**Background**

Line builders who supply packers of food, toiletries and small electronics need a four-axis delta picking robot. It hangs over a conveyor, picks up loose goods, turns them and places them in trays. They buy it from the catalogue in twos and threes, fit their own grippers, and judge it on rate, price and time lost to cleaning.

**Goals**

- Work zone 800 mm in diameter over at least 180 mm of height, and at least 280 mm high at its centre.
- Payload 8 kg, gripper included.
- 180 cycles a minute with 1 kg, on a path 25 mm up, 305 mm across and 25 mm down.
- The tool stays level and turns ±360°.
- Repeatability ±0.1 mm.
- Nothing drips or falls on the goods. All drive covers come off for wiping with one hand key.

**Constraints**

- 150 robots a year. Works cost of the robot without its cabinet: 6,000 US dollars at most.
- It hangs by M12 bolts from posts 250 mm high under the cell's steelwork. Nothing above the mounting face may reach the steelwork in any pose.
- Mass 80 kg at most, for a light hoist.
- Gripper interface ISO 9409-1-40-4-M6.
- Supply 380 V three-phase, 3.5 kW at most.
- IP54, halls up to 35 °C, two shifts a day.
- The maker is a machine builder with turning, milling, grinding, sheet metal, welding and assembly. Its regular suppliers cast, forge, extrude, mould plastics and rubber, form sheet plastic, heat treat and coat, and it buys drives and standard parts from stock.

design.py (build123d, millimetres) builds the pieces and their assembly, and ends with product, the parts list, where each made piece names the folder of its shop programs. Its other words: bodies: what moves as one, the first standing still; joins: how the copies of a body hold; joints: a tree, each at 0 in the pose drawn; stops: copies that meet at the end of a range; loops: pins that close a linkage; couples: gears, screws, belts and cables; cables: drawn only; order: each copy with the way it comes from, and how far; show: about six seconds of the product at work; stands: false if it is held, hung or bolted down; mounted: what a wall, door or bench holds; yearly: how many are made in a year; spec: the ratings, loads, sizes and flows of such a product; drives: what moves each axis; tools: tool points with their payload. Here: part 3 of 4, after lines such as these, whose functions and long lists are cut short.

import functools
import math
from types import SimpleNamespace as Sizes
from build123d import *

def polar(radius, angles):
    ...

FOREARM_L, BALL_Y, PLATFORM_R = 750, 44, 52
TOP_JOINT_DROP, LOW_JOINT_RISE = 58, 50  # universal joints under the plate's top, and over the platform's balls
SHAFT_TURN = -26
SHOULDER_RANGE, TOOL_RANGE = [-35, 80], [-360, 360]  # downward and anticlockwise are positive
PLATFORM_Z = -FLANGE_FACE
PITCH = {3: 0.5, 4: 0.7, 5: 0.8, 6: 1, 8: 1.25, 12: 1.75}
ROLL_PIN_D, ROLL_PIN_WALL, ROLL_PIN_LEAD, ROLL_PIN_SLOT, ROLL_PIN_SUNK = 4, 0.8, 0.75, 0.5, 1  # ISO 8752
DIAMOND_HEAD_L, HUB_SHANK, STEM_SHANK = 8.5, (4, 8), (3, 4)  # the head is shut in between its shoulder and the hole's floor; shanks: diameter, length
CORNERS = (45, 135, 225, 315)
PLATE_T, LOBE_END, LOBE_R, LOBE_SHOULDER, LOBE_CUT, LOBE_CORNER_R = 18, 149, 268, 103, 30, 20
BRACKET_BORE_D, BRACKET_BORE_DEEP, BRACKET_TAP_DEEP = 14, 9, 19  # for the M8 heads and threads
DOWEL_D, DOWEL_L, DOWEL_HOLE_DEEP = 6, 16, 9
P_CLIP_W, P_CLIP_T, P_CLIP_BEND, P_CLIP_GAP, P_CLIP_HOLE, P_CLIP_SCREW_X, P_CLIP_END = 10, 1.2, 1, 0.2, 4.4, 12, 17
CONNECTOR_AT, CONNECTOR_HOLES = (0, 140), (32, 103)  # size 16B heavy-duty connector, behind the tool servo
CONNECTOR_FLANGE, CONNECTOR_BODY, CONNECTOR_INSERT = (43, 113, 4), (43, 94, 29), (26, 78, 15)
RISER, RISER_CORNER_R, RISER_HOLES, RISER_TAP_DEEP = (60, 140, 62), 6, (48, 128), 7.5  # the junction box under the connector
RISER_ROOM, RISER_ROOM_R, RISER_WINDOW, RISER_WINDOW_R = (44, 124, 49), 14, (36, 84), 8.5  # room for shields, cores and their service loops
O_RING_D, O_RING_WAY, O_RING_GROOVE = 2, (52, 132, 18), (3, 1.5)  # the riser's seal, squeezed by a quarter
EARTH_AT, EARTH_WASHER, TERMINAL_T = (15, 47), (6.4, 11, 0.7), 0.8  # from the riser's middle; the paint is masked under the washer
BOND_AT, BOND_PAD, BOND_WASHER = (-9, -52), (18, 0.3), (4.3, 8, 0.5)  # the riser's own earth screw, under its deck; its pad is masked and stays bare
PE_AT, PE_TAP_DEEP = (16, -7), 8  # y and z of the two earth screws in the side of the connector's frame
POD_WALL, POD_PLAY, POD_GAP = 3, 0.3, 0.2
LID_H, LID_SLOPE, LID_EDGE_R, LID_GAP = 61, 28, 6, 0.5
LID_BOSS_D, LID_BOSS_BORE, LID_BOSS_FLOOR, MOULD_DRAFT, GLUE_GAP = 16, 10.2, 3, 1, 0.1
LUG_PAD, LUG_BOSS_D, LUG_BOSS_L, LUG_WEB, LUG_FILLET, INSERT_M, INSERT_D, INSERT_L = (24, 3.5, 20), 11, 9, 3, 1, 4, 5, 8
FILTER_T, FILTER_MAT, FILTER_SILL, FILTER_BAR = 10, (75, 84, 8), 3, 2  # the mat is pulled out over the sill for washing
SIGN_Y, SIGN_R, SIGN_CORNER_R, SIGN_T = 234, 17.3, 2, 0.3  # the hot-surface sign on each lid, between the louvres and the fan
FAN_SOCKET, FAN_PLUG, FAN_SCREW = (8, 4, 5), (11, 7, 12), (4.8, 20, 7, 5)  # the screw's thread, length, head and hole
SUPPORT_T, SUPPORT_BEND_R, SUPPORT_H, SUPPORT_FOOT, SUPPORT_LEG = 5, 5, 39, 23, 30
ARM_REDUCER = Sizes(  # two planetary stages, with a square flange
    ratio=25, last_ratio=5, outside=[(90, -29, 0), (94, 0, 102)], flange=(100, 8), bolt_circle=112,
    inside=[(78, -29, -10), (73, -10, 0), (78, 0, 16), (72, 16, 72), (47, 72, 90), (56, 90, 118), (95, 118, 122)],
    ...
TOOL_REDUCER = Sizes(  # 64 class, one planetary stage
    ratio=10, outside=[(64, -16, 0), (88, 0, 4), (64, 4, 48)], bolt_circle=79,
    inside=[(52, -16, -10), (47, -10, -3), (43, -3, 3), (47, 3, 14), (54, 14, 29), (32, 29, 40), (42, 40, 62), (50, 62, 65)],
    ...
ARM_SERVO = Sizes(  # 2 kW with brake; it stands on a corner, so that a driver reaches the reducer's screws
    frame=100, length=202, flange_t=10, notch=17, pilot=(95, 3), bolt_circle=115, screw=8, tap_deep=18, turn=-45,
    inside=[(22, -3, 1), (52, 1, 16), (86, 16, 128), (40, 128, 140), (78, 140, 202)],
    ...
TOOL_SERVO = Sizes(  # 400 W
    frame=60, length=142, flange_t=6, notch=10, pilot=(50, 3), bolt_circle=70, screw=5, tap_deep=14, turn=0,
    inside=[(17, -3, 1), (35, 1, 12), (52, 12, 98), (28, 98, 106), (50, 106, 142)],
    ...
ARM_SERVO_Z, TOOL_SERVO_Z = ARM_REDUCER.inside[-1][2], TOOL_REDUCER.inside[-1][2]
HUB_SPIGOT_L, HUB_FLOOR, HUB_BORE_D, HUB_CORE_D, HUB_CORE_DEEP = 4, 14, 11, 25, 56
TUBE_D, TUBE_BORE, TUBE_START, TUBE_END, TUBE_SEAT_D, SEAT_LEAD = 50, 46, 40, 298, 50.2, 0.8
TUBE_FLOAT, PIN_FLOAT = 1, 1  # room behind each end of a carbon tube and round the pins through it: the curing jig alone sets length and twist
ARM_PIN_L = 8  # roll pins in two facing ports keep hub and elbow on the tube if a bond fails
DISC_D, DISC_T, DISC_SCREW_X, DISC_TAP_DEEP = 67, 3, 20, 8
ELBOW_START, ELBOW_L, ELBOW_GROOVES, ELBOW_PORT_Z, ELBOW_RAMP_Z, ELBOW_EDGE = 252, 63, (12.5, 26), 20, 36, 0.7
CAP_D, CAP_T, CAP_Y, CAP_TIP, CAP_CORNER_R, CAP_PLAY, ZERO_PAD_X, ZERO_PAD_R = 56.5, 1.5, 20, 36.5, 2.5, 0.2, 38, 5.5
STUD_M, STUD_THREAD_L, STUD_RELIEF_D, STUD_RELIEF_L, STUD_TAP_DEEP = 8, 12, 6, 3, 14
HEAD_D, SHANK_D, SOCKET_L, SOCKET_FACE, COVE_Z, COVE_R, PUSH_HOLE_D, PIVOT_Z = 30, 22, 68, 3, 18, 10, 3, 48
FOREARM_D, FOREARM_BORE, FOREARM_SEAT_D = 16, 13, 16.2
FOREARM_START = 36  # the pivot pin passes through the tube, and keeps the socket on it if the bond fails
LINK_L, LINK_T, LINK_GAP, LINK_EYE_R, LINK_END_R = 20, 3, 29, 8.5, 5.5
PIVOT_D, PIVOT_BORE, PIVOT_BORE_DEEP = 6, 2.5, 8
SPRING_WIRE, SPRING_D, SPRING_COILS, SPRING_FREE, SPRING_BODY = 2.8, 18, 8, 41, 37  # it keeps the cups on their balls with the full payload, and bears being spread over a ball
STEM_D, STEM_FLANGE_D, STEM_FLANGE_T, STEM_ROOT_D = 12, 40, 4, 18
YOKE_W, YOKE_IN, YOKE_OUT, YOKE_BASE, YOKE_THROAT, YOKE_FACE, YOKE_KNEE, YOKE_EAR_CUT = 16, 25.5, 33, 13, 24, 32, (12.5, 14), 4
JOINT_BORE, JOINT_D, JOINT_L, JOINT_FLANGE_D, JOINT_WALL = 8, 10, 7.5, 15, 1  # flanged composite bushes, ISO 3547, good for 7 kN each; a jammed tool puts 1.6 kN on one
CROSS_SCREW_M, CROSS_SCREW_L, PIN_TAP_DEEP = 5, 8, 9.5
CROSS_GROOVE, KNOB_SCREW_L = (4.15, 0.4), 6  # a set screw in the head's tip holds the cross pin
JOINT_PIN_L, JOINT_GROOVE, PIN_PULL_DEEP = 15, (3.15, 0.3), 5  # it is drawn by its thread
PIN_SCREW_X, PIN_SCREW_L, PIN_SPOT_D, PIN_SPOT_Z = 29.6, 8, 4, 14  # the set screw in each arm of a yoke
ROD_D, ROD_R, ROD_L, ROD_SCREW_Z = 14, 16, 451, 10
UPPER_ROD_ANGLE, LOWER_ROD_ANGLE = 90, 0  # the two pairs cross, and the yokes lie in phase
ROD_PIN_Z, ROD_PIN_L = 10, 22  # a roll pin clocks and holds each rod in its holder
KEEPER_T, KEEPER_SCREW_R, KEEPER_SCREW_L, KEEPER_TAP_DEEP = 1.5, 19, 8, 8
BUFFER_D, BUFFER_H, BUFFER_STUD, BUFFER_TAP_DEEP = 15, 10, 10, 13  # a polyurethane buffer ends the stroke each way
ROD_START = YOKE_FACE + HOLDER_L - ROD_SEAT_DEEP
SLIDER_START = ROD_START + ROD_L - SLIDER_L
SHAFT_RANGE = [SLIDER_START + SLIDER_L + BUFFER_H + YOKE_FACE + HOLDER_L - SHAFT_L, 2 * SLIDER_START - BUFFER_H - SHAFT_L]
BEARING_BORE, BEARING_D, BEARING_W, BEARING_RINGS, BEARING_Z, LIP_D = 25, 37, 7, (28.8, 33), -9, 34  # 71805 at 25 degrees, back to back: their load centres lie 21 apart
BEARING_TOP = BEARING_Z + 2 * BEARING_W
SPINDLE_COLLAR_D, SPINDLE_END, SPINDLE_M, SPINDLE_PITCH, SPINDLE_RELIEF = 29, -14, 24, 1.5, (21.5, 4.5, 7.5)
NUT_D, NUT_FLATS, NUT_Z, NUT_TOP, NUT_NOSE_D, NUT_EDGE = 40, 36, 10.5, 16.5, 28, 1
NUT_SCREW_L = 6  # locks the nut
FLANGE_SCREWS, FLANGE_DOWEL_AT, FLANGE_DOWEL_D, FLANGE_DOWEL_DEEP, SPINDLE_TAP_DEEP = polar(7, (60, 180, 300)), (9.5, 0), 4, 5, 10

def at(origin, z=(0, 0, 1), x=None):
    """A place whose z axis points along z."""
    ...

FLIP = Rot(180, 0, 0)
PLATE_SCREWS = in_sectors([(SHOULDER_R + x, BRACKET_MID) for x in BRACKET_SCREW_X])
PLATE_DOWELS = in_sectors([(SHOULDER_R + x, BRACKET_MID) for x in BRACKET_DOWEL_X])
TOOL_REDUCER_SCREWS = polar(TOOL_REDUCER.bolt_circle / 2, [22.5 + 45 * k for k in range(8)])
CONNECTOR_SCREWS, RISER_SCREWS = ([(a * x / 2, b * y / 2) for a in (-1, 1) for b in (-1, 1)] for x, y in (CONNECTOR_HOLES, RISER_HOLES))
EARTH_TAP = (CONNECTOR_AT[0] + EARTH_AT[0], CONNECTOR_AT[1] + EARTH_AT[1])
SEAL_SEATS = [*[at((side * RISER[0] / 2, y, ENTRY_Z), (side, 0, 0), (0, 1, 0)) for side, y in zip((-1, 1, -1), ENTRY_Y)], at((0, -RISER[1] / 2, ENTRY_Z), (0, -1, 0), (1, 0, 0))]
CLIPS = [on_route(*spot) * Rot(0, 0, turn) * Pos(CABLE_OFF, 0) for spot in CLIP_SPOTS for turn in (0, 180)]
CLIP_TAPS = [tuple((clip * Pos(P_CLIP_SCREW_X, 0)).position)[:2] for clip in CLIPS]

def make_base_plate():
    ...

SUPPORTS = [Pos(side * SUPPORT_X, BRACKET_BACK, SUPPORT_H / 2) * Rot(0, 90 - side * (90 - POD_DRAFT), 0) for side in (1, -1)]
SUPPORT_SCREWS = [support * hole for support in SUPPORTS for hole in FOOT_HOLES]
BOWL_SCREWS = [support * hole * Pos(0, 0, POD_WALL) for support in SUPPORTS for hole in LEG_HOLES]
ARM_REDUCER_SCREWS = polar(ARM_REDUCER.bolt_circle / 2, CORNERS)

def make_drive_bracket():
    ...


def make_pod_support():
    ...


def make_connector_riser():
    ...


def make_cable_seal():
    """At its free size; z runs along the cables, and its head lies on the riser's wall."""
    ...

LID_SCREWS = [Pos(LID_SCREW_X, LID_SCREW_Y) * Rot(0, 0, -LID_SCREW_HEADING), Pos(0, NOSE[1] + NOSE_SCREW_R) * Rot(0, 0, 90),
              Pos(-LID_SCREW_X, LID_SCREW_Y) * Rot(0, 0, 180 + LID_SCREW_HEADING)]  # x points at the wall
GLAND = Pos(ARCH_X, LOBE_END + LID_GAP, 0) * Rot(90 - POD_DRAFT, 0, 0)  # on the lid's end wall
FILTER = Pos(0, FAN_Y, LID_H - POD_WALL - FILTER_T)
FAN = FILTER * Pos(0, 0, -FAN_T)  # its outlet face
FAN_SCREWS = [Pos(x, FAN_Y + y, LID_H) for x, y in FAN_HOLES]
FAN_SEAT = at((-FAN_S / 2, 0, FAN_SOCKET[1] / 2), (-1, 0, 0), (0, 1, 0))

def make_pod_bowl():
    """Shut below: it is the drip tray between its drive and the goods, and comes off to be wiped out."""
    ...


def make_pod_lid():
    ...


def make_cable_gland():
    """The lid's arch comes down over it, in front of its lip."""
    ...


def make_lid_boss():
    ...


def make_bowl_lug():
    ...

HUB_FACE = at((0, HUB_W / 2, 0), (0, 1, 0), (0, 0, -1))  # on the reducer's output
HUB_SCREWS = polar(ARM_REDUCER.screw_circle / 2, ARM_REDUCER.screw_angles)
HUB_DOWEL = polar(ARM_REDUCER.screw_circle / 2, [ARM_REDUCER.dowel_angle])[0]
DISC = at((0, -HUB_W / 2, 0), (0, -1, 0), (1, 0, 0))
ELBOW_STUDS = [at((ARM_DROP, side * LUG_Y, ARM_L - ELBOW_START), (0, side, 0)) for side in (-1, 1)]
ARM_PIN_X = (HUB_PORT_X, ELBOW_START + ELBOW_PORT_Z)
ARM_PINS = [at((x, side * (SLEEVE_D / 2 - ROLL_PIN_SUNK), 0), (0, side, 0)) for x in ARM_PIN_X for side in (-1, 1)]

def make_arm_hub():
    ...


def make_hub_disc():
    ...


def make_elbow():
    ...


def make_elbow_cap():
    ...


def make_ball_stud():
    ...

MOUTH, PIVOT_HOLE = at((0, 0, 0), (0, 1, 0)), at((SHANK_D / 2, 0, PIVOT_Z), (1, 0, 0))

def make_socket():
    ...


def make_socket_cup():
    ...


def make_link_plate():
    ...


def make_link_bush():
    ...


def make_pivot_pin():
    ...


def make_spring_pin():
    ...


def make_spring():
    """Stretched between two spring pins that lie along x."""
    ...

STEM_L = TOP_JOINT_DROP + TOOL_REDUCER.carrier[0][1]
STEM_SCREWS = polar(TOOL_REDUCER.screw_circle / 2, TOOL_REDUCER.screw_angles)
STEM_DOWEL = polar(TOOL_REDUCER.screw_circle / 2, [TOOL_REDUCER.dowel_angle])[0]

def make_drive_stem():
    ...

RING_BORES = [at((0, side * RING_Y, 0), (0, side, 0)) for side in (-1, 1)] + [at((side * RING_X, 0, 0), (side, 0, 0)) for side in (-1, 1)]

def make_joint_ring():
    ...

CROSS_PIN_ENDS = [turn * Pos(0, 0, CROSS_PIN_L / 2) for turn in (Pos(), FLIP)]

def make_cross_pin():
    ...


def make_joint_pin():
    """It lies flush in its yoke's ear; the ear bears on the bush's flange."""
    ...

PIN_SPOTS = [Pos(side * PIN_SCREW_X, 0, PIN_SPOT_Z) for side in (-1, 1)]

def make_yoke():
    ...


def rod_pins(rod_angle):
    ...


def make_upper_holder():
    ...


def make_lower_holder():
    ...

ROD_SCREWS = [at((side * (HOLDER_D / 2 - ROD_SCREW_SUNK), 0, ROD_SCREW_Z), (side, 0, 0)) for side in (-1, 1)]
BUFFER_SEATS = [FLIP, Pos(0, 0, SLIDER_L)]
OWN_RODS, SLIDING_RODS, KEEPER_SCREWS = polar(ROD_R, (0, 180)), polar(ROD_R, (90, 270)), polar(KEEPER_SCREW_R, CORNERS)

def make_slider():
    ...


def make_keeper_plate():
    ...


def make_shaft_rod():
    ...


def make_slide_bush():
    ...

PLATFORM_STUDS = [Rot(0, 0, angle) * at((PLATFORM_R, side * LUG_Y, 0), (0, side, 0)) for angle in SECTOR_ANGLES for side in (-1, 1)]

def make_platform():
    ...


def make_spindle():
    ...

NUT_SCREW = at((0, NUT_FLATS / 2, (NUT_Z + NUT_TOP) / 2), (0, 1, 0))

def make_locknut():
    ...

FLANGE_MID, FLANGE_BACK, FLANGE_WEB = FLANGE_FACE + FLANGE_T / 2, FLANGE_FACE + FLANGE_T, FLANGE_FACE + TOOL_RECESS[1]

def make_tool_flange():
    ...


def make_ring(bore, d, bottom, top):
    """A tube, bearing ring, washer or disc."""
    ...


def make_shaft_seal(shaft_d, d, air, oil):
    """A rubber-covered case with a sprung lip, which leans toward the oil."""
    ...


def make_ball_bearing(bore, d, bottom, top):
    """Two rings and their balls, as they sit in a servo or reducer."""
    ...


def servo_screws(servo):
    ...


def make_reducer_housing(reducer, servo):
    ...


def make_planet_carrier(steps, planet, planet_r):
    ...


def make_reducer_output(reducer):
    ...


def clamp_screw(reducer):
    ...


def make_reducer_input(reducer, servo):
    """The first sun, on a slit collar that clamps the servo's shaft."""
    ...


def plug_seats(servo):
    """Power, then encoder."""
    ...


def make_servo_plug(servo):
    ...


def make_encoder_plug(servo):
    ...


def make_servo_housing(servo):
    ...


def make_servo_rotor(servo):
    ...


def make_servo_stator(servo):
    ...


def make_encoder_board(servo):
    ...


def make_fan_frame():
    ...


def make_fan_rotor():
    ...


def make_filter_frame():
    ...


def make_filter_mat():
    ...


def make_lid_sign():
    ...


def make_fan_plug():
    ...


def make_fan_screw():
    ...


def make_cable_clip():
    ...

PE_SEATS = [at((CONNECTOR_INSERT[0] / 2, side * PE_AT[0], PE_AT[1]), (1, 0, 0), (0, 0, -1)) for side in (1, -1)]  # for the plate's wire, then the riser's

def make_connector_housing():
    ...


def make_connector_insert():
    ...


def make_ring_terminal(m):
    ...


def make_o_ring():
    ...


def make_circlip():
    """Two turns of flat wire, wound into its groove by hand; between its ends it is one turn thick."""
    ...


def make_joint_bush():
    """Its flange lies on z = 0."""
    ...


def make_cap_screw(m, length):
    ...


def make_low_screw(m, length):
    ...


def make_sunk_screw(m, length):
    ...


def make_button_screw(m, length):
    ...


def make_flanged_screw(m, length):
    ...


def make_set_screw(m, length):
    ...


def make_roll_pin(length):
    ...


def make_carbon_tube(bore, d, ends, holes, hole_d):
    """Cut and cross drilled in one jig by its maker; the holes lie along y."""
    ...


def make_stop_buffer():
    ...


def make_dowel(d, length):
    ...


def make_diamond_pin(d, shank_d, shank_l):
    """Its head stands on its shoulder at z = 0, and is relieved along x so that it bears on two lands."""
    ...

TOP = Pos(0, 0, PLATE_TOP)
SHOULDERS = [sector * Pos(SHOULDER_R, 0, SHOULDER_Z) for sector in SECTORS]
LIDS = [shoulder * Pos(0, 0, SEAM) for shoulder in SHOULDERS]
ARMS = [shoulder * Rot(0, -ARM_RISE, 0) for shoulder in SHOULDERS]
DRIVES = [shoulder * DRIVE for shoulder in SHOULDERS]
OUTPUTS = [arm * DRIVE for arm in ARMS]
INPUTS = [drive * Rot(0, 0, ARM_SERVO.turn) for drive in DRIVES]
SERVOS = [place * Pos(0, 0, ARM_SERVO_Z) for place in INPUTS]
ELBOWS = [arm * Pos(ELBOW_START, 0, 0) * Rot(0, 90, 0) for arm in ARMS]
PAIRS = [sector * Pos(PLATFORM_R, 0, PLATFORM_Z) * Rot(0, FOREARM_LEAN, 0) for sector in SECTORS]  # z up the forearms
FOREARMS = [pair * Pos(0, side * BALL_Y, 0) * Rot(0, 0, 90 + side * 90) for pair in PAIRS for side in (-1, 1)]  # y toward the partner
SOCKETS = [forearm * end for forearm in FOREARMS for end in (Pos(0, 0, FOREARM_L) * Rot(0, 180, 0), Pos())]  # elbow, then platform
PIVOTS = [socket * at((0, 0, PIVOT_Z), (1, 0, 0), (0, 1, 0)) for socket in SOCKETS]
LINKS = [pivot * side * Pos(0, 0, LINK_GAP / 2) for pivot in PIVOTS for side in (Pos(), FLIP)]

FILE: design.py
SPRINGS = [pair * at((0, 0, z), (0, 1, 0), (1, 0, 0)) for pair in PAIRS for z in (FOREARM_L - PIVOT_Z, PIVOT_Z)]
TOOL_SERVO_AT, TOOL_OUTPUT = TOP * Pos(0, 0, TOOL_SERVO_Z), TOP * Rot(0, 0, SHAFT_TURN)
STEM = TOOL_OUTPUT * Pos(0, 0, -TOP_JOINT_DROP)
PLATFORM = Pos(0, 0, PLATFORM_Z)
SPINDLE = PLATFORM * Rot(0, 0, SHAFT_TURN)
JOINTS = [STEM * FLIP, SPINDLE * Pos(0, 0, LOW_JOINT_RISE)]  # z along the shaft, x along the yoke's pins
KNOBS = [STEM, JOINTS[1] * FLIP]  # z from the head's tip to its stem
CROSS_PINS = [joint * at((0, 0, 0), (0, 1, 0)) for joint in JOINTS]
JOINT_BUSHES = [joint * bore for joint in JOINTS for bore in RING_BORES]  # the cross pin's two, then the yoke's two
JOINT_PINS = [joint * at((0, 0, 0), (side, 0, 0)) for joint in JOINTS for side in (-1, 1)]
HALVES = [JOINTS[0] * Rot(0, 0, UPPER_ROD_ANGLE), JOINTS[1] * Rot(0, 0, LOWER_ROD_ANGLE)]  # x through each half's rods
HOLDERS, SLIDERS = ([half * Pos(0, 0, z) for half in HALVES] for z in (YOKE_FACE, SLIDER_START))
RISER_AT = TOP * Pos(CONNECTOR_AT)
CONNECTOR = RISER_AT * Pos(0, 0, RISER[2])
EARTH = TOP * Pos(EARTH_TAP) * Rot(0, 0, 180)
BOND = RISER_AT * Pos(*BOND_AT, RISER_ROOM[2] + BOND_PAD[1]) * FLIP
PE_TERMINALS = [*[CONNECTOR * seat for seat in PE_SEATS], BOND * Pos(0, 0, BOND_WASHER[2])]
FANS = [lid * FAN for lid in LIDS]


def planets(place, radius):
    return [place * Pos(point) for point in polar(radius, (0, 120, 240))]


def copies(places, piece):
    return [place * piece for place in places]


def each(places, *within):
    """Every one of the places within, in every one of places."""
    return [place * inner for place in places for inner in within]


def points_at(points, z=0, turn=Pos()):
    return [Pos(*point, z) * turn for point in points]


if __name__ == "__main__":
    AR, TR, AS, TS = ARM_REDUCER, TOOL_REDUCER, ARM_SERVO, TOOL_SERVO
    assembly = Compound(children=[
        TOP * make_base_plate(),  # Base plate-1
        *copies(SHOULDERS, make_drive_bracket()),  # Drive bracket
        *copies(each([TOP], *points_at(PLATE_SCREWS, -BRACKET_BORE_DEEP)), make_cap_screw(8, 25)),  # Bracket screw
        *copies(each([TOP], *points_at(PLATE_DOWELS, -PLATE_T - DOWEL_L / 2)), make_dowel(DOWEL_D, DOWEL_L)),  # Bracket dowel
        *copies(DRIVES, make_reducer_housing(AR, AS)),  # Arm reducer housing
        *copies(DRIVES, make_shaft_seal(*AR.output_seal)),  # Arm reducer output seal
        *copies(each(DRIVES, *[Pos(0, 0, b[2] - AR.output_bearings[0][2]) for b in AR.output_bearings]), make_ball_bearing(*AR.output_bearings[0])),  # Arm reducer output bearing
        *copies(DRIVES, make_ball_bearing(*AR.input_bearing)),  # Arm reducer input bearing
        *copies(DRIVES, make_shaft_seal(*AR.input_seal)),  # Arm reducer input seal
        *copies(OUTPUTS, make_reducer_output(AR)),  # Arm reducer output
        *copies(OUTPUTS, make_ring(*AR.lock_ring)),  # Arm reducer lock ring
        *copies([p for output in OUTPUTS for p in planets(output, AR.planet_r)], make_ring(*AR.planet)),  # Arm reducer second planet
        *copies(DRIVES, make_planet_carrier(AR.middle, AR.first_planet, AR.first_planet_r)),  # Arm reducer middle carrier
        *copies([p for drive in DRIVES for p in planets(drive, AR.first_planet_r)], make_ring(*AR.first_planet)),  # Arm reducer first planet
        *copies(INPUTS, make_reducer_input(AR, AS)),  # Arm reducer input
        *copies(each(INPUTS, clamp_screw(AR)), make_cap_screw(*AR.clamp[:2])),  # Arm clamp screw
        *copies(each(INPUTS, clamp_screw(AR)), make_ring(*AR.cap)),  # Arm reducer cap
        *copies(each(DRIVES, *points_at(ARM_REDUCER_SCREWS, AR.flange[1])), make_cap_screw(6, 25)),  # Arm reducer screw
        *copies(SERVOS, make_servo_housing(AS)),  # Arm servo housing
        *copies(SERVOS, make_servo_stator(AS)),  # Arm servo stator
        *copies(SERVOS, make_ball_bearing(*AS.front_bearing)),  # Arm servo front bearing
        *copies(SERVOS, make_ball_bearing(*AS.rear_bearing)),  # Arm servo rear bearing
        *copies(SERVOS, make_ring(*AS.brake)),  # Arm servo brake
        *copies(SERVOS, make_encoder_board(AS)),  # Arm servo encoder board
        *copies(SERVOS, make_ring(*AS.cover)),  # Arm servo cover
        *copies(SERVOS, make_servo_rotor(AS)),  # Arm servo rotor
        *copies(SERVOS, make_ring(*AS.brake_disc)),  # Arm servo brake disc
        *copies(SERVOS, make_ring(*AS.code_disc)),  # Arm servo code disc
        *copies(each(SERVOS, *points_at(polar(AS.bolt_circle / 2, CORNERS), AS.flange_t)), make_cap_screw(AS.screw, 25)),  # Arm servo screw
        *copies(each(SERVOS, plug_seats(AS)[0]), make_servo_plug(AS)),  # Arm servo plug
        *copies(each(SERVOS, plug_seats(AS)[1]), make_encoder_plug(AS)),  # Arm encoder plug
        *copies(each(SHOULDERS, *SUPPORTS), make_pod_support()),  # Pod support
        *copies(each(each(SHOULDERS, *SUPPORT_SCREWS), Pos(0, 0, SUPPORT_T)), make_cap_screw(5, 12)),  # Support screw
        *copies(SHOULDERS, make_pod_bowl()),  # Pod bowl
        *copies(each(SHOULDERS, *BOWL_SCREWS), make_button_screw(5, 8)),  # Bowl screw
        *copies(each(LIDS, *LID_SCREWS), make_bowl_lug()),  # Bowl lug
        *copies(each(LIDS, *LID_SCREWS), make_ring(INSERT_M, INSERT_D, -INSERT_L, 0)),  # Lug insert
        *copies(LIDS, make_pod_lid()),  # Pod lid
        *copies(each(LIDS, *LID_SCREWS), make_lid_boss()),  # Lid boss
        *copies(each(LIDS, GLAND), make_cable_gland()),  # Cable gland
        *copies(each(each(LIDS, *LID_SCREWS), Pos(0, 0, LID_BOSS_FLOOR)), make_cap_screw(4, 10)),  # Lid screw
        *copies(each(LIDS, FILTER), make_filter_frame()),  # Filter frame
        *copies(each(LIDS, FILTER * Pos(0, 0, FILTER_T)), make_filter_mat()),  # Filter mat
        *copies(FANS, make_fan_frame()),  # Fan frame
        *copies(FANS, make_fan_rotor()),  # Fan rotor
        *copies(each(FANS, FAN_SEAT), make_fan_plug()),  # Fan plug
        *copies(each(LIDS, *FAN_SCREWS), make_fan_screw()),  # Fan screw
        *copies(each(LIDS, Pos(0, SIGN_Y, LID_H)), make_lid_sign()),  # Lid sign
        TOP * make_reducer_housing(TR, TS),  # Tool reducer housing-1
        TOP * make_shaft_seal(*TR.output_seal),  # Tool reducer output seal-1
        *copies([TOP * Pos(0, 0, b[2] - TR.output_bearings[0][2]) for b in TR.output_bearings], make_ball_bearing(*TR.output_bearings[0])),  # Tool reducer output bearing
        TOP * make_ball_bearing(*TR.input_bearing),  # Tool reducer input bearing-1
        TOP * make_shaft_seal(*TR.input_seal),  # Tool reducer input seal-1
        TOOL_OUTPUT * make_reducer_output(TR),  # Tool reducer output-1
        TOOL_OUTPUT * make_ring(*TR.lock_ring),  # Tool reducer lock ring-1
        *copies(planets(TOOL_OUTPUT, TR.planet_r), make_ring(*TR.planet)),  # Tool reducer planet
        TOP * make_reducer_input(TR, TS),  # Tool reducer input-1
        TOP * clamp_screw(TR) * make_cap_screw(*TR.clamp[:2]),  # Tool clamp screw-1
        TOP * clamp_screw(TR) * make_ring(*TR.cap),  # Tool reducer cap-1
        *copies(each([TOP], *points_at(TOOL_REDUCER_SCREWS, TR.outside[1][2])), make_button_screw(4, 12)),  # Tool reducer screw
        TOOL_SERVO_AT * make_servo_housing(TS),  # Tool servo housing-1
        TOOL_SERVO_AT * make_servo_stator(TS),  # Tool servo stator-1
        TOOL_SERVO_AT * make_ball_bearing(*TS.front_bearing),  # Tool servo front bearing-1
        TOOL_SERVO_AT * make_ball_bearing(*TS.rear_bearing),  # Tool servo rear bearing-1
        TOOL_SERVO_AT * make_encoder_board(TS),  # Tool servo encoder board-1
        TOOL_SERVO_AT * make_ring(*TS.cover),  # Tool servo cover-1
        TOOL_SERVO_AT * make_servo_rotor(TS),  # Tool servo rotor-1
        TOOL_SERVO_AT * make_ring(*TS.code_disc),  # Tool servo code disc-1
        *copies(each([TOOL_SERVO_AT], *points_at(polar(TS.bolt_circle / 2, CORNERS), TS.flange_t)), make_cap_screw(TS.screw, 16)),  # Tool servo screw
        TOOL_SERVO_AT * plug_seats(TS)[0] * make_servo_plug(TS),  # Tool servo plug-1
        TOOL_SERVO_AT * plug_seats(TS)[1] * make_encoder_plug(TS),  # Tool encoder plug-1
        *copies(each([TOP], *CLIPS), make_cable_clip()),  # Cable clip
        *copies(each([TOP], *points_at(CLIP_TAPS, 2 * P_CLIP_T + P_CLIP_GAP)), make_button_screw(4, 10)),  # Clip screw
        *copies(each([RISER_AT], *SEAL_SEATS), make_cable_seal()),  # Cable seal
        RISER_AT * make_connector_riser(),  # Connector riser-1
        RISER_AT * Pos(0, 0, O_RING_GROOVE[1] - O_RING_D / 2) * make_o_ring(),  # Riser O-ring-1
        *copies(each([CONNECTOR], *points_at(RISER_SCREWS)), make_cap_screw(4, 70)),  # Riser screw
        CONNECTOR * make_connector_housing(),  # Connector housing-1
        CONNECTOR * make_connector_insert(),  # Connector insert-1
        *copies(each([CONNECTOR], *points_at(CONNECTOR_SCREWS, CONNECTOR_FLANGE[2])), make_cap_screw(4, 10)),  # Connector screw
        EARTH * make_ring(*EARTH_WASHER[:2], 0, EARTH_WASHER[2]),  # Earth washer-1
        EARTH * Pos(0, 0, EARTH_WASHER[2]) * make_ring_terminal(6),  # Earth terminal-1
        EARTH * Pos(0, 0, EARTH_WASHER[2] + TERMINAL_T) * make_cap_screw(6, 10),  # Earth screw-1
        *copies(PE_TERMINALS, make_ring_terminal(4)),  # PE terminal
        *copies(each(PE_TERMINALS[:2], Pos(0, 0, TERMINAL_T)), make_button_screw(4, 6)),  # PE screw
        BOND * make_ring(*BOND_WASHER[:2], 0, BOND_WASHER[2]),  # Bond washer-1
        PE_TERMINALS[2] * Pos(0, 0, TERMINAL_T) * make_cap_screw(4, 10),  # Bond screw-1
        *copies(ARMS, make_arm_hub()),  # Arm hub
        *copies(each(ARMS, *[HUB_FACE * Pos(*point, -HUB_FLOOR) * FLIP for point in HUB_SCREWS]), make_cap_screw(6, 25)),  # Hub screw
        *copies(each(ARMS, HUB_FACE * Pos(HUB_DOWEL) * Rot(0, 0, AR.dowel_angle)), make_diamond_pin(AR.dowel, *HUB_SHANK)),  # Hub dowel
        *copies(each(ARMS, DISC), make_hub_disc()),  # Hub disc
        *copies(each(ARMS, *[DISC * Pos(side * DISC_SCREW_X, 0, DISC_T) for side in (-1, 1)]), make_sunk_screw(3, 10)),  # Disc screw
        *copies(each(ARMS, Rot(0, 90, 0)), make_carbon_tube(TUBE_BORE, TUBE_D, (TUBE_START + TUBE_FLOAT, TUBE_END - TUBE_FLOAT), ARM_PIN_X, ROLL_PIN_D + PIN_FLOAT)),  # Arm tube
        *copies(each(ARMS, *ARM_PINS), make_roll_pin(ARM_PIN_L)),  # Arm pin
        *copies(ELBOWS, make_elbow()),  # Elbow
        *copies(each(ELBOWS, Pos(0, 0, ELBOW_L - CAP_T)), make_elbow_cap()),  # Elbow cap
        *copies(each(ELBOWS, *ELBOW_STUDS) + each([PLATFORM], *PLATFORM_STUDS), make_ball_stud()),  # Ball stud
        *copies(each(FOREARMS, Rot(0, 0, 90)), make_carbon_tube(FOREARM_BORE, FOREARM_D, (FOREARM_START, FOREARM_L - FOREARM_START), (PIVOT_Z, FOREARM_L - PIVOT_Z), PIVOT_D + PIN_FLOAT)),  # Forearm tube
        *copies(SOCKETS, make_socket()),  # Socket
        *copies(each(SOCKETS, MOUTH), make_socket_cup()),  # Socket cup
        *copies(PIVOTS, make_pivot_pin()),  # Pivot pin
        *copies(LINKS, make_link_plate()),  # Link plate
        *copies(LINKS, make_link_bush()),  # Link bush
        *copies(each(LINKS, Pos(LINK_L, 0, LINK_T)), make_sunk_screw(3, 8)),  # Link screw
        *copies(each(PIVOTS, Pos(LINK_L, 0, 0)), make_spring_pin()),  # Spring pin
        *copies(SPRINGS, make_spring()),  # Spring
        STEM * make_drive_stem(),  # Drive stem-1
        *copies(each([STEM], *points_at(STEM_SCREWS, STEM_L - STEM_FLANGE_T, FLIP)), make_low_screw(TR.screw, 10)),  # Stem screw
        STEM * Pos(*STEM_DOWEL, STEM_L) * Rot(0, 0, TR.dowel_angle) * make_diamond_pin(TR.dowel, *STEM_SHANK),  # Stem dowel-1
        *copies(JOINTS, make_joint_ring()),  # Joint ring
        *copies(JOINT_BUSHES, make_joint_bush()),  # Joint bush
        *copies(CROSS_PINS, make_cross_pin()),  # Cross pin
        *copies(each(CROSS_PINS, *CROSS_PIN_ENDS), make_flanged_screw(CROSS_SCREW_M, CROSS_SCREW_L)),  # Cross screw
        *copies(each(KNOBS, FLIP * Pos(0, 0, JOINT_BORE / 2 - CROSS_GROOVE[1] + KNOB_SCREW_L)), make_set_screw(4, KNOB_SCREW_L)),  # Knob screw
        *copies(JOINTS, make_yoke()),  # Yoke
        *copies(JOINT_PINS, make_joint_pin()),  # Joint pin
        *copies(each(each(JOINTS, *PIN_SPOTS), Pos(0, 0, JOINT_BORE / 2 - JOINT_GROOVE[1] + PIN_SCREW_L - PIN_SPOT_Z)), make_set_screw(3, PIN_SCREW_L)),  # Pin screw
        *copies(each(JOINTS, Pos(0, 0, YOKE_THROAT) * FLIP), make_sunk_screw(6, 20)),  # Yoke screw
        JOINTS[0] * Pos(0, 0, YOKE_FACE) * make_upper_holder(),  # Upper holder-1
        JOINTS[1] * Pos(0, 0, YOKE_FACE) * make_lower_holder(),  # Lower holder-1
        *copies(each(HALVES, *points_at(OWN_RODS, ROD_START)), make_shaft_rod()),  # Shaft rod
        *copies(each(each(HOLDERS, *rod_pins(0)), Pos(0, 0, -ROLL_PIN_SUNK)), make_roll_pin(ROD_PIN_L)),  # Rod pin
        *copies(SLIDERS, make_slider()),  # Slider
        *copies(each(SLIDERS, *ROD_SCREWS), make_sunk_screw(4, 25)),  # Rod screw
        *copies(each(SLIDERS, *[Rot(0, 0, angle) * Pos(ROD_R, 0, KEEPER_T) for angle in (270, 90)]), make_slide_bush()),  # Slide bush
        *copies(SLIDERS, make_keeper_plate()),  # Keeper plate
        *copies(each(SLIDERS, *points_at(KEEPER_SCREWS, 0, FLIP)), make_button_screw(3, KEEPER_SCREW_L)),  # Keeper screw
        *copies(each(SLIDERS[1:], *BUFFER_SEATS), make_stop_buffer()),  # Stop buffer
        PLATFORM * make_platform(),  # Platform-1
        *copies([PLATFORM * Pos(0, 0, BEARING_Z + k * BEARING_W) for k in (0, 1)], make_ring(BEARING_RINGS[0] + 0.4, BEARING_D, 0, BEARING_W)),  # Spindle bearing outer ring
        *copies([PLATFORM * Pos(0, 0, BEARING_Z + k * BEARING_W) for k in (0, 1)], make_ring(BEARING_BORE, BEARING_RINGS[0], 0, BEARING_W)),  # Spindle bearing inner ring

        PLATFORM * Pos(0, 0, BEARING_TOP) * make_circlip(),  # Circlip-1
        SPINDLE * make_spindle(),  # Spindle-1
        SPINDLE * make_locknut(),  # Locknut-1
        SPINDLE * NUT_SCREW * make_set_screw(3, NUT_SCREW_L),  # Nut screw-1
        SPINDLE * make_tool_flange(),  # Tool flange-1
        *copies(each([SPINDLE], *points_at(FLANGE_SCREWS, FLANGE_WEB, FLIP)), make_sunk_screw(4, 12)),  # Flange screw
        SPINDLE * Pos(*FLANGE_DOWEL_AT, FLANGE_WEB) * make_dowel(FLANGE_DOWEL_D, 8),  # Flange dowel-1
    ])


# ================================================================ the product
def names(piece, each=1, group=None):
    """The first copies of a piece; or, of copies that come in groups of each, those of one group (from 1)."""
    first = each * ((group or 1) - 1)
    return [f"{piece}-{first + k + 1}" for k in range(each)]


def some(group, **counts):
    return [name for piece, count in counts.items() for name in names(piece.replace("_", " "), count, group)]


def point(place):
    return [round(v, 4) for v in place.position]


def way(place, x=0, y=0, z=0):
    return [round(v, 6) for v in (place * Pos(x, y, z)).position - place.position]


def thread(m, start, end, male=False, pitch=None):
    return {"male": male, "d": m, "pitch": pitch or PITCH[m], "from": list(start), "to": list(end)}


def made(name, material, finish, **more):
    return {name: {"folder": name.lower().replace(" ", "_"), "material": material, "finish": finish, **more}}


def unit(sold_as, prefix, **parts):
    """The parts of one bought unit: material, finish, grams and tapped holes."""
    return {f"{prefix} {part.replace('_', ' ')}": {"bought": sold_as, "material": material, "finish": finish, "grams": grams, **({"threads": threads[0]} if threads else {})}
            for part, (material, finish, grams, *threads) in parts.items()}


def servo_threads(reducer, servo):
    top = reducer.inside[-1][2]
    return [thread(servo.screw, (*p, top), (*p, top - servo.tap_deep)) for p in servo_screws(servo)]


def output_threads(reducer):
    face = reducer.carrier[0][1]
    return [thread(reducer.screw, (*p, face), (*p, face + reducer.screw_deep)) for p in polar(reducer.screw_circle / 2, reducer.screw_angles)]


def clamp_thread(reducer):
    return [thread(reducer.clamp[0], *[point(clamp_screw(reducer) * Pos(0, 0, -z)) for z in (reducer.clamp[3], reducer.clamp[1] + 2)])]


BLACK, BRIGHT, STEEL, CARBON = "#232426 anodised aluminium", "polished aluminium", "bright steel", "#1d1d1f plastic"
AL6061, AL7075, POM = "aluminium 6061-T6", "aluminium 7075-T6", "acetal (POM)"
ARM_REDUCER_NAME = "planetary reducer 25:1, two stages, 90 pilot, square flange with 4 holes on 112, flange output, 160 N m, 240 N m accelerating, 1 arcmin"
TOOL_REDUCER_NAME = "planetary reducer 10:1, 64 class, flange output, 40 N m"
ARM_SERVO_NAME = "AC servo motor 100 frame 400 V 2000 W 3000 rpm 6.4 N m, low inertia, IP65, winding thermistor, 24 V brake of 8 N m, 23-bit battery-less multi-turn absolute encoder"
TOOL_SERVO_NAME = "AC servo motor 60 frame 400 V 400 W 3000 rpm 1.27 N m, IP65, winding thermistor, 23-bit battery-less multi-turn absolute encoder"
CONNECTOR_NAME = "heavy-duty connector size 16B, bulkhead housing with flange gasket, IP65, keyed power and shielded signal modules, 500 V 16 A"

PIECES = {
    **made("Base plate", "mild steel S235", "#232426 paint"), **made("Drive bracket", AL6061, "anodised aluminium"),
    **made("Pod support", "steel DC01", "zinc steel"), **made("Connector riser", AL6061, BLACK), **made("Cable seal", "rubber EPDM", "black rubber"),
    **made("Pod bowl", "ABS", "white plastic"), **made("Pod lid", "ABS", "white plastic"),
    **made("Bowl lug", "ABS", "black plastic"), **made("Lid boss", "ABS", "black plastic"), **made("Cable gland", "rubber EPDM", "black rubber"),
    **made("Arm hub", AL7075, BRIGHT), **made("Hub disc", "aluminium 5052-H32", BLACK), **made("Elbow", AL7075, BRIGHT), **made("Elbow cap", "aluminium 5052-H32", BLACK),
    **made("Ball stud", "stainless steel 420", "polished stainless steel", threads=[thread(STUD_M, (0, 0, -STUD_RELIEF_L), (0, 0, -STUD_THREAD_L), male=True)]),
    **made("Socket", AL6061, BLACK), **made("Link plate", "aluminium 5052-H32", BLACK), **made("Link bush", POM, "#b9b27e plastic"),
    **made("Pivot pin", "stainless steel 303", "stainless steel"), **made("Spring pin", "stainless steel 420", "stainless steel"),  # the spring pin's bar is sold tempered
    **made("Drive stem", "stainless steel 420", "polished stainless steel"), **made("Joint ring", AL6061, BRIGHT), **made("Yoke", AL7075, BRIGHT),
    **made("Cross pin", "stainless steel 420", "stainless steel"), **made("Joint pin", "stainless steel 420", "stainless steel"),
    **made("Upper holder", AL6061, BLACK), **made("Lower holder", AL6061, BLACK), **made("Slider", AL6061, BLACK), **made("Shaft rod", "stainless steel 420", "#232426 blackened steel"),
    **made("Socket cup", POM, "#b9b27e plastic"), **made("Slide bush", POM, "#b9b27e plastic"),  # both of a PTFE-filled grade
    **made("Keeper plate", "aluminium 5052-H32", BLACK), **made("Platform", AL7075, BRIGHT), **made("Tool flange", AL7075, BRIGHT),
    **made("Spindle", "stainless steel 420", "polished stainless steel", threads=[thread(SPINDLE_M, (0, 0, NUT_TOP), (0, 0, SPINDLE_RELIEF[2]), True, SPINDLE_PITCH)]),
    **made("Locknut", AL7075, BRIGHT, threads=[thread(SPINDLE_M, (0, 0, NUT_TOP), (0, 0, BEARING_TOP), False, SPINDLE_PITCH)]),
    **unit(ARM_REDUCER_NAME, "Arm reducer", housing=("steel", STEEL, 3550, servo_threads(ARM_REDUCER, ARM_SERVO)), output=("steel", STEEL, 1050, output_threads(ARM_REDUCER)),
           output_seal=("NBR", "black rubber", 15), output_bearing=("steel", STEEL, 110), lock_ring=("steel", STEEL, 35), second_planet=("steel", STEEL, 80),
           middle_carrier=("steel", STEEL, 210), first_planet=("steel", STEEL, 62), input=("steel", STEEL, 220, clamp_thread(ARM_REDUCER)),
           input_bearing=("steel", STEEL, 80), input_seal=("NBR", "black rubber", 10), cap=("NBR", "black rubber", 0.3)),
    **unit(TOOL_REDUCER_NAME, "Tool reducer", housing=("steel and aluminium", "#c9cacc paint", 830, servo_threads(TOOL_REDUCER, TOOL_SERVO)), output=("steel", STEEL, 260, output_threads(TOOL_REDUCER)),
           output_seal=("NBR", "black rubber", 6), output_bearing=("steel", STEEL, 28), lock_ring=("steel", STEEL, 10), planet=("steel", STEEL, 40),
           input=("steel", STEEL, 115, clamp_thread(TOOL_REDUCER)), input_bearing=("steel", STEEL, 18), input_seal=("NBR", "black rubber", 3), cap=("NBR", "black rubber", 0.2)),
    **unit(ARM_SERVO_NAME, "Arm servo", housing=("aluminium", "#33363c paint", 1600), stator=("electrical steel and copper", "copper", 2410), rotor=("steel and magnets", STEEL, 1350),
           front_bearing=("steel", STEEL, 130), rear_bearing=("steel", STEEL, 65), brake=("steel and copper", "zinc steel", 720), brake_disc=("steel", "blackened steel", 70),
           code_disc=("glass", "clear", 6), encoder_board=("FR4", "green plastic", 18), cover=("aluminium", "#33363c paint", 50)),
    **unit(TOOL_SERVO_NAME, "Tool servo", housing=("aluminium", "#33363c paint", 400), stator=("electrical steel and copper", "copper", 560), rotor=("steel and magnets", STEEL, 380),
           front_bearing=("steel", STEEL, 45), rear_bearing=("steel", STEEL, 22), code_disc=("glass", "clear", 6), encoder_board=("FR4", "green plastic", 10), cover=("aluminium", "#33363c paint", 15)),
    **unit(CONNECTOR_NAME, "Connector", housing=("aluminium", "grey paint", 140),
           insert=("PC modules in a zinc frame", "light grey plastic", 150, [thread(4, point(seat), point(seat * Pos(0, 0, -PE_TAP_DEEP))) for seat in PE_SEATS])),
    **unit("axial fan 92 x 92 x 25, 24 V 4.8 W, 130 m3/h, 105 Pa, IP55, with tachometer and a keyed socket", "Fan", frame=("PBT-GF30", "black plastic", 75), rotor=("PBT-GF30", "black plastic", 45)),
    **unit("angular contact ball bearing 71805 AC-2RZ, 25 x 37 x 7, sealed, of a preloaded back-to-back pair", "Spindle bearing", outer_ring=("steel", STEEL, 15), inner_ring=("steel", STEEL, 7)),
    "Joint bush": {"bought": "flanged composite bush 8 x 10 x 7.5, flange 15", "material": "mild steel strip with sintered bronze and PTFE lining", "finish": "tin-plated steel", "grams": 2.3},
    "Cross screw": {"bought": "flanged button head screw ISO 7380-2 M5 x 8", "material": "stainless steel", "finish": "stainless steel", "grams": 2.6,
                    "threads": [thread(CROSS_SCREW_M, (0, 0, 0), (0, 0, -CROSS_SCREW_L), male=True)]},
    **{f"{axis} {name} plug": {"bought": f"{kind} angle plug on the lead of a {servo.frame} frame servo, {rating}, IP65", "material": "PA6-GF30", "finish": "#2c2e33 plastic", "grams": 14}
       for axis, servo in (("Arm", ARM_SERVO), ("Tool", TOOL_SERVO))
       for name, kind, rating in (("servo", "keyed square power", "9 poles, 500 V 12 A"), ("encoder", "keyed round shielded", "4 poles, 30 V 1 A"))},
    "Lid sign": {"bought": "self-adhesive hot-surface warning sign ISO 7010 W017, side 30", "material": "polyester", "finish": "#f5c400 plastic", "grams": 0.2},
    "Fan plug": {"bought": "keyed plug on the fan's lead, 3 poles, 24 V 2 A, IP67", "material": "PA6-GF30", "finish": "#2c2e33 plastic", "grams": 1},
    "Filter frame": {"bought": "filter frame for a 92 mm fan, 10 deep, with a grid and a side slot", "material": "ABS", "finish": "black plastic", "grams": 22},
    "Filter mat": {"bought": "washable air filter mat 75 x 84 x 8, open-cell foam of 30 ppi", "material": "foam", "finish": "black foam", "grams": 1.5},
    "Fan screw": {"bought": "countersunk self-tapping fan screw 4.8 x 20", "material": "stainless steel", "finish": "stainless steel", "grams": 2.3,
                  "threads": [thread(FAN_SCREW[0], (0, 0, -POD_WALL), (0, 0, -FAN_SCREW[1]), True, -1.6)]},
    "Arm tube": {"bought": f"woven carbon fibre tube 50 x 46, cut to {TUBE_END - TUBE_START - 2 * TUBE_FLOAT} and cross drilled", "material": "carbon fibre", "finish": CARBON, "grams": 120},
    "Forearm tube": {"bought": f"carbon fibre tube 16 x 13, lengthwise plies under a woven skin, 120 GPa, cut to {FOREARM_L - 2 * FOREARM_START} and cross drilled", "material": "carbon fibre", "finish": CARBON, "grams": 71},
    "Spring": {"bought": f"extension spring {SPRING_WIRE} x {SPRING_D}, {SPRING_COILS} coils of 1750 MPa wire, reduced hooks, free length {SPRING_FREE}, 19 N/mm, initial tension 60 N, 280 N at its fitted 52.6",
               "material": "stainless spring steel 301", "finish": "stainless steel", "grams": 22},
    **{name: {"bought": f"slotted spring pin ISO 8752 {ROLL_PIN_D} x {length}", "material": "stainless spring steel", "finish": "blackened steel", "grams": grams}
       for name, length, grams in (("Arm pin", ARM_PIN_L, 0.5), ("Rod pin", ROD_PIN_L, 1.3))},
    **{name: {"bought": f"shouldered diamond locating pin, relieved head {d} f7 x {DIAMOND_HEAD_L}, press shank {shank_d} x {shank_l}", "material": "hardened steel", "finish": STEEL, "grams": grams}
       for name, d, (shank_d, shank_l), grams in (("Hub dowel", ARM_REDUCER.dowel, HUB_SHANK, 1.9), ("Stem dowel", TOOL_REDUCER.dowel, STEM_SHANK, 1))},
    "Stop buffer": {"bought": "polyurethane buffer 15 x 10, 90 Shore A, with one stud M4 x 10", "material": "polyurethane rubber on a steel stud", "finish": "black rubber", "grams": 4,
                    "threads": [thread(4, (0, 0, 0), (0, 0, -BUFFER_STUD), male=True)]},
    "Stem screw": {"bought": "low head socket screw DIN 7984 M5 x 10", "material": "stainless steel", "finish": "stainless steel", "grams": 2.8, "threads": [thread(5, (0, 0, 0), (0, 0, -10), male=True)]},
    "Cable clip": {"bought": "nylon P-clip 8 mm, 10 wide, for M4", "material": "PA6", "finish": "black plastic", "grams": 0.7, "flexible": True},
    "Circlip": {"bought": "spiral retaining ring for a 37 bore, two turns without lugs, 1.5 x 3", "material": "stainless spring steel", "finish": "stainless steel", "grams": 4, "flexible": True},
    "Riser O-ring": {"bought": "O-ring 105 x 2, NBR 70", "material": "rubber NBR", "finish": "black rubber", "grams": 1.3},
    **{name: {"bought": f"serrated lock washer DIN 6798 A {washer[0]}", "material": "stainless spring steel", "finish": "stainless steel", "grams": grams}
       for name, washer, grams in (("Earth washer", EARTH_WASHER, 0.4), ("Bond washer", BOND_WASHER, 0.15))},
    "Nut screw": {"bought": "brass-tipped set screw M3 x 6", "material": "stainless steel", "finish": "stainless steel", "grams": 0.3, "threads": [thread(3, (0, 0, 0), (0, 0, -NUT_SCREW_L), male=True)]},
    **{name: {"bought": f"crimp ring terminal M{m}, 1.5-2.5 mm2", "material": "copper, tinned", "finish": "tin", "grams": grams} for name, m, grams in (("Earth terminal", 6, 1.1), ("PE terminal", 4, 0.9))},
    **{name: {"bought": size} for size, pieces in {
        "ISO4762 M8x25": ["Bracket screw", "Arm servo screw"], "ISO4762 M6x25": ["Arm reducer screw", "Hub screw"], "ISO4762 M6x20": ["Arm clamp screw"], "ISO4762 M6x10": ["Earth screw"],
        "ISO4762 M5x12": ["Support screw"], "ISO4762 M4x12": ["Tool clamp screw"], "ISO4762 M4x10": ["Connector screw", "Bond screw"], "ISO4762 M4x70": ["Riser screw"],
        "ISO7380 M4x12": ["Tool reducer screw"], "ISO7380 M4x6": ["PE screw"], "ISO10642 M6x20": ["Yoke screw"], "ISO10642 M4x12": ["Flange screw"],
        "ISO4026 M4x6": ["Knob screw"], "ISO4026 M3x8": ["Pin screw"],
        "ISO2338 6x16": ["Bracket dowel"], "ISO2338 4x8": ["Flange dowel"], "INSERT M4x8": ["Lug insert"]}.items() for name in pieces},
    **{name: {"bought": size, "finish": "blackened steel"} for name, size in {
        "Tool servo screw": "ISO4762 M5x16", "Lid screw": "ISO4762 M4x10", "Bowl screw": "ISO7380 M5x8", "Rod screw": "ISO10642 M4x25",
        "Disc screw": "ISO10642 M3x10", "Link screw": "ISO10642 M3x8", "Keeper screw": "ISO7380 M3x8", "Clip screw": "ISO7380 M4x10"}.items()},
}

THREE, SIX, HALF_NAMES = (1, 2, 3), range(1, 7), ("upper", "lower")
LINK_SOCKETS = [(4 * k + end + 1, 4 * k + end + 3) for k in range(3) for end in (0, 1)]  # the two sockets that each spring draws together
ARM_REDUCER_FIXED = dict(Arm_reducer_housing=1, Arm_reducer_output_seal=1, Arm_reducer_output_bearing=2, Arm_reducer_input_bearing=1, Arm_reducer_input_seal=1)
ARM_OUTPUT = dict(Arm_reducer_output=1, Arm_reducer_lock_ring=1, Arm_reducer_second_planet=3)
ARM_STAGE = dict(Arm_reducer_middle_carrier=1, Arm_reducer_first_planet=3)
ARM_SERVO_FIXED = dict(Arm_servo_housing=1, Arm_servo_stator=1, Arm_servo_front_bearing=1, Arm_servo_rear_bearing=1, Arm_servo_brake=1, Arm_servo_encoder_board=1, Arm_servo_cover=1)
ARM_ROTOR = dict(Arm_servo_rotor=1, Arm_servo_brake_disc=1, Arm_servo_code_disc=1)
TOOL_REDUCER_FIXED = dict(Tool_reducer_housing=1, Tool_reducer_output_seal=1, Tool_reducer_output_bearing=2, Tool_reducer_input_bearing=1, Tool_reducer_input_seal=1)
TOOL_OUTPUT_PARTS = dict(Tool_reducer_output=1, Tool_reducer_lock_ring=1, Tool_reducer_planet=3)
TOOL_SERVO_FIXED = dict(Tool_servo_housing=1, Tool_servo_stator=1, Tool_servo_front_bearing=1, Tool_servo_rear_bearing=1, Tool_servo_encoder_board=1, Tool_servo_cover=1)
TOOL_ROTOR = dict(Tool_servo_rotor=1, Tool_servo_code_disc=1)
CROSS = dict(Cross_pin=1, Cross_screw=2, Knob_screw=1)
BRACKET = dict(Link_plate=2, Link_bush=2, Link_screw=2, Spring_pin=1)

BODIES = {
    "frame": ["Base plate-1"],
    **{f"arm {k}": some(k, **ARM_OUTPUT, Arm_hub=1, Hub_screw=7, Hub_dowel=1, Hub_disc=1, Disc_screw=2, Arm_tube=1, Arm_pin=4, Elbow=1, Elbow_cap=1, Ball_stud=2) for k in THREE},
    **{f"stage {k}": some(k, **ARM_STAGE) for k in THREE},
    **{f"rotor {k}": some(k, **ARM_ROTOR, Arm_reducer_input=1, Arm_clamp_screw=1) for k in THREE},
    **{f"fan {k}": some(k, Fan_rotor=1) for k in THREE},
    **{f"forearm {n}": some(n, Forearm_tube=1, Socket=2, Socket_cup=2, Pivot_pin=2) for n in SIX},
    **{f"spring link {n}": [*some(a, **BRACKET), *some(b, **BRACKET), f"Spring-{n}"] for n, (a, b) in zip(SIX, LINK_SOCKETS)},
    "platform": some(1, Platform=1, Spindle_bearing_outer_ring=2, Circlip=1) + some(2, Ball_stud=6),
    "spindle": some(1, Spindle=1, Spindle_bearing_inner_ring=2, Locknut=1, Tool_flange=1, Flange_screw=3, Flange_dowel=1, Nut_screw=1) + some(2, **CROSS),
    "stem": some(1, **TOOL_OUTPUT_PARTS, Drive_stem=1, Stem_screw=4, Stem_dowel=1, **CROSS),
    "tool rotor": some(1, **TOOL_ROTOR, Tool_reducer_input=1, Tool_clamp_screw=1),
    **{f"{half} ring": some(k, Joint_ring=1, Joint_bush=4) for k, half in enumerate(HALF_NAMES, 1)},
    **{f"{half} shaft": [f"{half.title()} holder-1", *some(k, Yoke=1, Joint_pin=2, Pin_screw=2, Yoke_screw=1, Shaft_rod=2, Rod_pin=2, Slider=1, Rod_screw=2, Slide_bush=2),
                         *some(k, Keeper_plate=1, Keeper_screw=4), *names("Stop buffer", 2 * (half == "lower"))]
       for k, half in enumerate(HALF_NAMES, 1)},
}


def joined(how, many, one, count, per=1):
    """Each copy of the first piece with its copy of the second, per of them to one."""
    return [[f"{many}-{k + 1}", f"{one}-{k // per + 1}", how] for k in range(count)]


# Every thread on an arm, a forearm, the shaft or the platform, and those that hold the drives, is set with medium thread locker; the ball studs are tightened to 10 N m.
# The screws of the arm reducers and hubs are of class 12.9, tightened to 14 N m, so that friction alone carries the peak torque.
# Arms and forearms are pinned while wet, float on their pins, and cure in a jig that sets their length and keeps the ball lines parallel.
# Where nothing else is said, glue is epoxy on carbon and aluminium, solvent cement between ABS pieces, and cyanoacrylate on the glands.
JOINS = [
    *joined("press", "Bracket dowel", "Drive bracket", 6, 2), *joined("press", "Flange dowel", "Spindle", 1),
    *joined("press", "Hub dowel", "Arm hub", 3), *joined("press", "Stem dowel", "Drive stem", 1),  # a keyed punch sets the lands across the line to the pilot
    *joined("clamp", "Arm reducer input", "Arm servo rotor", 3), *joined("clamp", "Tool reducer input", "Tool servo rotor", 1),
    *[join for axis, count in (("Arm", 3), ("Tool", 1)) for plug in ("servo", "encoder")
      for join in joined("press", f"{axis} {plug} plug", f"{axis} servo housing", count)],  # pushed on and held by their own latches
    *joined("press", "Fan plug", "Fan frame", 3), *joined("press", "Cable seal", "Connector riser", 4, 4),
    *joined("glue", "Bowl lug", "Pod bowl", 9, 3), *joined("glue", "Lid boss", "Pod lid", 9, 3), *joined("glue", "Cable gland", "Base plate", 3, 3), *joined("overmould", "Bowl lug", "Lug insert", 9),
    *joined("glue", "Lid sign", "Pod lid", 3),  # by its own adhesive
    *joined("glue", "Arm tube", "Arm hub", 3), *joined("glue", "Arm tube", "Elbow", 3), *joined("glue", "Elbow cap", "Elbow", 3),
    *[[pin, f"{piece}-{k}", "press"] for k in THREE for pin, piece in zip(names("Arm pin", 4, k), ("Arm hub", "Arm hub", "Elbow", "Elbow"))],
    *joined("glue", "Socket", "Forearm tube", 12, 2), *joined("press", "Socket cup", "Socket", 12), *joined("press", "Pivot pin", "Socket", 12),
    *joined("press", "Link bush", "Link plate", 24),
    *[[f"Spring-{n}", f"Spring pin-{socket}", "linked"] for n, pair in zip(SIX, LINK_SOCKETS) for socket in pair],
    *joined("press", "Joint bush", "Joint ring", 8, 4),  # sold oversize for an H7 seat
    *[[f"Yoke-{k}", f"{half.title()} holder-1", "glue"] for k, half in enumerate(HALF_NAMES, 1)],  # retaining compound takes the play out of the slot
    *[[rod, f"{half.title()} holder-1", "glue"] for k, half in enumerate(HALF_NAMES, 1) for rod in names("Shaft rod", 2, k)],
    *[[pin, f"{half.title()} holder-1", "press"] for k, half in enumerate(HALF_NAMES, 1) for pin in names("Rod pin", 2, k)],
    *joined("glue", "Shaft rod", "Slider", 4, 2),  # retaining compound
    *joined("press", "Spindle bearing inner ring", "Spindle", 2, 2), *joined("press", "Spindle bearing outer ring", "Platform", 2, 2),
]


def hinge(name, on, moves, place, axis, **more):
    return {"name": name, "type": "hinge", "on": on, "moves": moves, "at": point(place), "axis": way(place, **{axis: 1}), **more}


def ball(name, on, moves, place, pair, turn):
    """It turns about its stud, and swings to the side of it."""
    return {"name": name, "type": "ball", "on": on, "moves": moves, "at": point(place), "axis": way(pair, y=1), "range": {"tilt": SIDE_SWING, "lean": SIDE_SWING, "turn": turn}}


SIDE_SWING = [-35, 35]
JOINT_TILT = [-42, 42]
SHOULDER_MID = sum(SHOULDER_RANGE) / 2  # inside the work zone an arm reaches its ends only with the others part of the way down
MOTION = [
    *[hinge(f"shoulder {k}", "frame", f"arm {k}", SHOULDERS[k - 1], "y", range=SHOULDER_RANGE, after={f"shoulder {n}": SHOULDER_MID for n in THREE if n != k}) for k in THREE],
    hinge("tool", "frame", "stem", STEM, "z", range=TOOL_RANGE),
    *[hinge(f"{part} {k}", "frame", f"{part} {k}", DRIVES[k - 1] * Pos(0, 0, z), "z") for k in THREE for part, z in (("stage", ARM_REDUCER.middle[1][1]), ("rotor", ARM_SERVO_Z))],
    hinge("tool rotor", "frame", "tool rotor", TOOL_SERVO_AT, "z"),
    *[hinge(f"fan {k}", "frame", f"fan {k}", FANS[k - 1], "z") for k in THREE],
    *[ball(f"elbow {n}", f"arm {(n + 1) // 2}", f"forearm {n}", SOCKETS[2 * n - 2], PAIRS[(n - 1) // 2], [-110, 35]) for n in SIX],
    ball("wrist", "forearm 1", "platform", SOCKETS[1], PAIRS[0], [-40, 50]),
    *[hinge(f"spring link {n}", f"forearm {(a + 1) // 2}", f"spring link {n}", PIVOTS[a - 1], "z", range=SIDE_SWING) for n, (a, b) in zip(SIX, LINK_SOCKETS)],
    hinge("spindle", "platform", "spindle", SPINDLE, "z"),
    hinge("upper ring", "stem", "upper ring", JOINTS[0], "y", range=JOINT_TILT),
    hinge("upper yoke", "upper ring", "upper shaft", JOINTS[0], "x", range=JOINT_TILT),
    {"name": "telescope", "type": "slide", "on": "upper shaft", "moves": "lower shaft", "at": point(SLIDERS[0]), "axis": [0, 0, -1], "range": SHAFT_RANGE},
    hinge("lower yoke", "lower shaft", "lower ring", JOINTS[1], "x", range=JOINT_TILT),
]
LOOPS = [
    *[{"between": ["platform", f"forearm {n}"], "type": "ball", "at": point(SOCKETS[2 * n - 1]), "axis": way(FOREARMS[n - 1], z=1)} for n in SIX[1:]],
    *[{"between": [f"spring link {n}", f"forearm {(b + 1) // 2}"], "at": point(link), "axis": way(link, z=1)} for n, (a, b) in zip(SIX, LINK_SOCKETS) for link in LINKS[2 * b - 2:2 * b]],
    *[{"between": ["lower ring", "spindle"], "at": point(bush * Pos(0, 0, JOINT_WALL - JOINT_L / 2)), "axis": way(bush, z=1)} for bush in JOINT_BUSHES[4:6]],
]
COUPLES = [
    *[{"follows": f"stage {k}", "drive": f"shoulder {k}", "ratio": ARM_REDUCER.last_ratio, "between": [f"Arm reducer middle carrier-{k}", f"Arm reducer second planet-{3 * k}"], "unit": True} for k in THREE],
    *[{"follows": f"rotor {k}", "drive": f"stage {k}", "ratio": ARM_REDUCER.ratio / ARM_REDUCER.last_ratio, "between": [f"Arm reducer input-{k}", f"Arm reducer first planet-{3 * k}"], "unit": True} for k in THREE],
    {"follows": "tool rotor", "drive": "tool", "ratio": TOOL_REDUCER.ratio, "between": ["Tool reducer input-1", "Tool reducer planet-1"], "unit": True},
]


def put(pieces, place=TOP, travel=30, **direction):
    return {"put": pieces, "from": way(place, **(direction or {"z": 1})), "travel": travel}


def one_by_one(piece, places, first=1, travel=30, **direction):
    return [put([f"{piece}-{first + n}"], place, travel, **direction) for n, place in enumerate(places)]


def drive_steps(k):
    drive = INPUTS[k - 1]
    return [
        {"group": f"bracket {k}", "steps": [{"put": some(k, Drive_bracket=1)}, put(some(k, Bracket_dowel=2)), put(some(k, Pod_support=2), drive, 20), put(some(k, Support_screw=4), drive, 20)]},
        put([f"@bracket {k}"], z=-1), put(some(k, Bracket_screw=4)),
        {"group": f"reducer {k}", "steps": [{"put": some(k, **ARM_REDUCER_FIXED, **ARM_OUTPUT, **ARM_STAGE, Arm_reducer_input=1)}, put(some(k, Arm_clamp_screw=1), drive, 70, y=1)]},
        put([f"@reducer {k}"], drive, 70), put(some(k, Arm_reducer_screw=4), drive),
        put(some(k, **ARM_SERVO_FIXED, **ARM_ROTOR), drive, 55), put(some(k, Arm_servo_screw=4), drive), put(some(k, Arm_reducer_cap=1), drive, 12, y=1),
        put(some(k, Arm_servo_plug=1, Arm_encoder_plug=1), drive, 10, x=-1), put(some(k, Cable_gland=1), SHOULDERS[k - 1], 8, y=1)]


def arm_steps(k):
    arm = ARMS[k - 1]
    return [
        {"group": f"arm {k}", "steps": [
            {"put": some(k, Arm_hub=1)}, put(some(k, Hub_dowel=1), arm, y=1), put(some(k, Arm_tube=1), arm, 55, x=1), put(some(k, Elbow=1), arm, 55, x=1),
            *one_by_one("Arm pin", each([arm], *ARM_PINS), 4 * k - 3, 12),
            put(some(k, Elbow_cap=1), arm, x=1), *one_by_one("Ball stud", each([ELBOWS[k - 1]], *ELBOW_STUDS), 2 * k - 1)]},
        put([f"@arm {k}"], arm, 12, y=-1), put(some(k, Hub_screw=7), arm, 85, y=-1), put(some(k, Hub_disc=1), arm, 10, y=-1), put(some(k, Disc_screw=2), arm, 15, y=-1)]


def ring_steps(k):
    joint = JOINTS[k - 1]
    bushes = one_by_one("Joint bush", JOINT_BUSHES[4 * k - 4:4 * k], 4 * k - 3, 10)
    return [{"group": f"ring {k}", "steps": [{"put": some(k, Joint_ring=1)}, *bushes]}, put([f"@ring {k}"], joint, 25), put(some(k, Cross_pin=1), CROSS_PINS[k - 1], 50),
            put(some(k, Knob_screw=1), joint, 12), *one_by_one("Cross screw", each([CROSS_PINS[k - 1]], *CROSS_PIN_ENDS), 2 * k - 1, 12)]


def half_steps(k):
    """A yoke, its holder and its two rods; and the slider that they will carry."""
    joint, slider = JOINTS[k - 1], SLIDERS[k - 1]
    return [
        {"group": f"rods {k}", "steps": [{"put": [f"{HALF_NAMES[k - 1].title()} holder-1"]}, put(some(k, Yoke=1), joint, 10, z=-1), put(some(k, Yoke_screw=1), joint, 60, z=-1), put(some(k, Shaft_rod=2), joint, 20),
                                         *one_by_one("Rod pin", each([HOLDERS[k - 1]], *rod_pins(0)), 2 * k - 1)]},
        {"group": f"slider {k}", "steps": [{"put": some(k, Slider=1)}, put(some(k, Slide_bush=2), slider, 35, z=-1), put(some(k, Keeper_plate=1), slider, 10, z=-1),
                                           put(some(k, Keeper_screw=4), slider, 12, z=-1), *one_by_one("Stop buffer", each(SLIDERS[1:k], *BUFFER_SEATS), travel=15)]}]
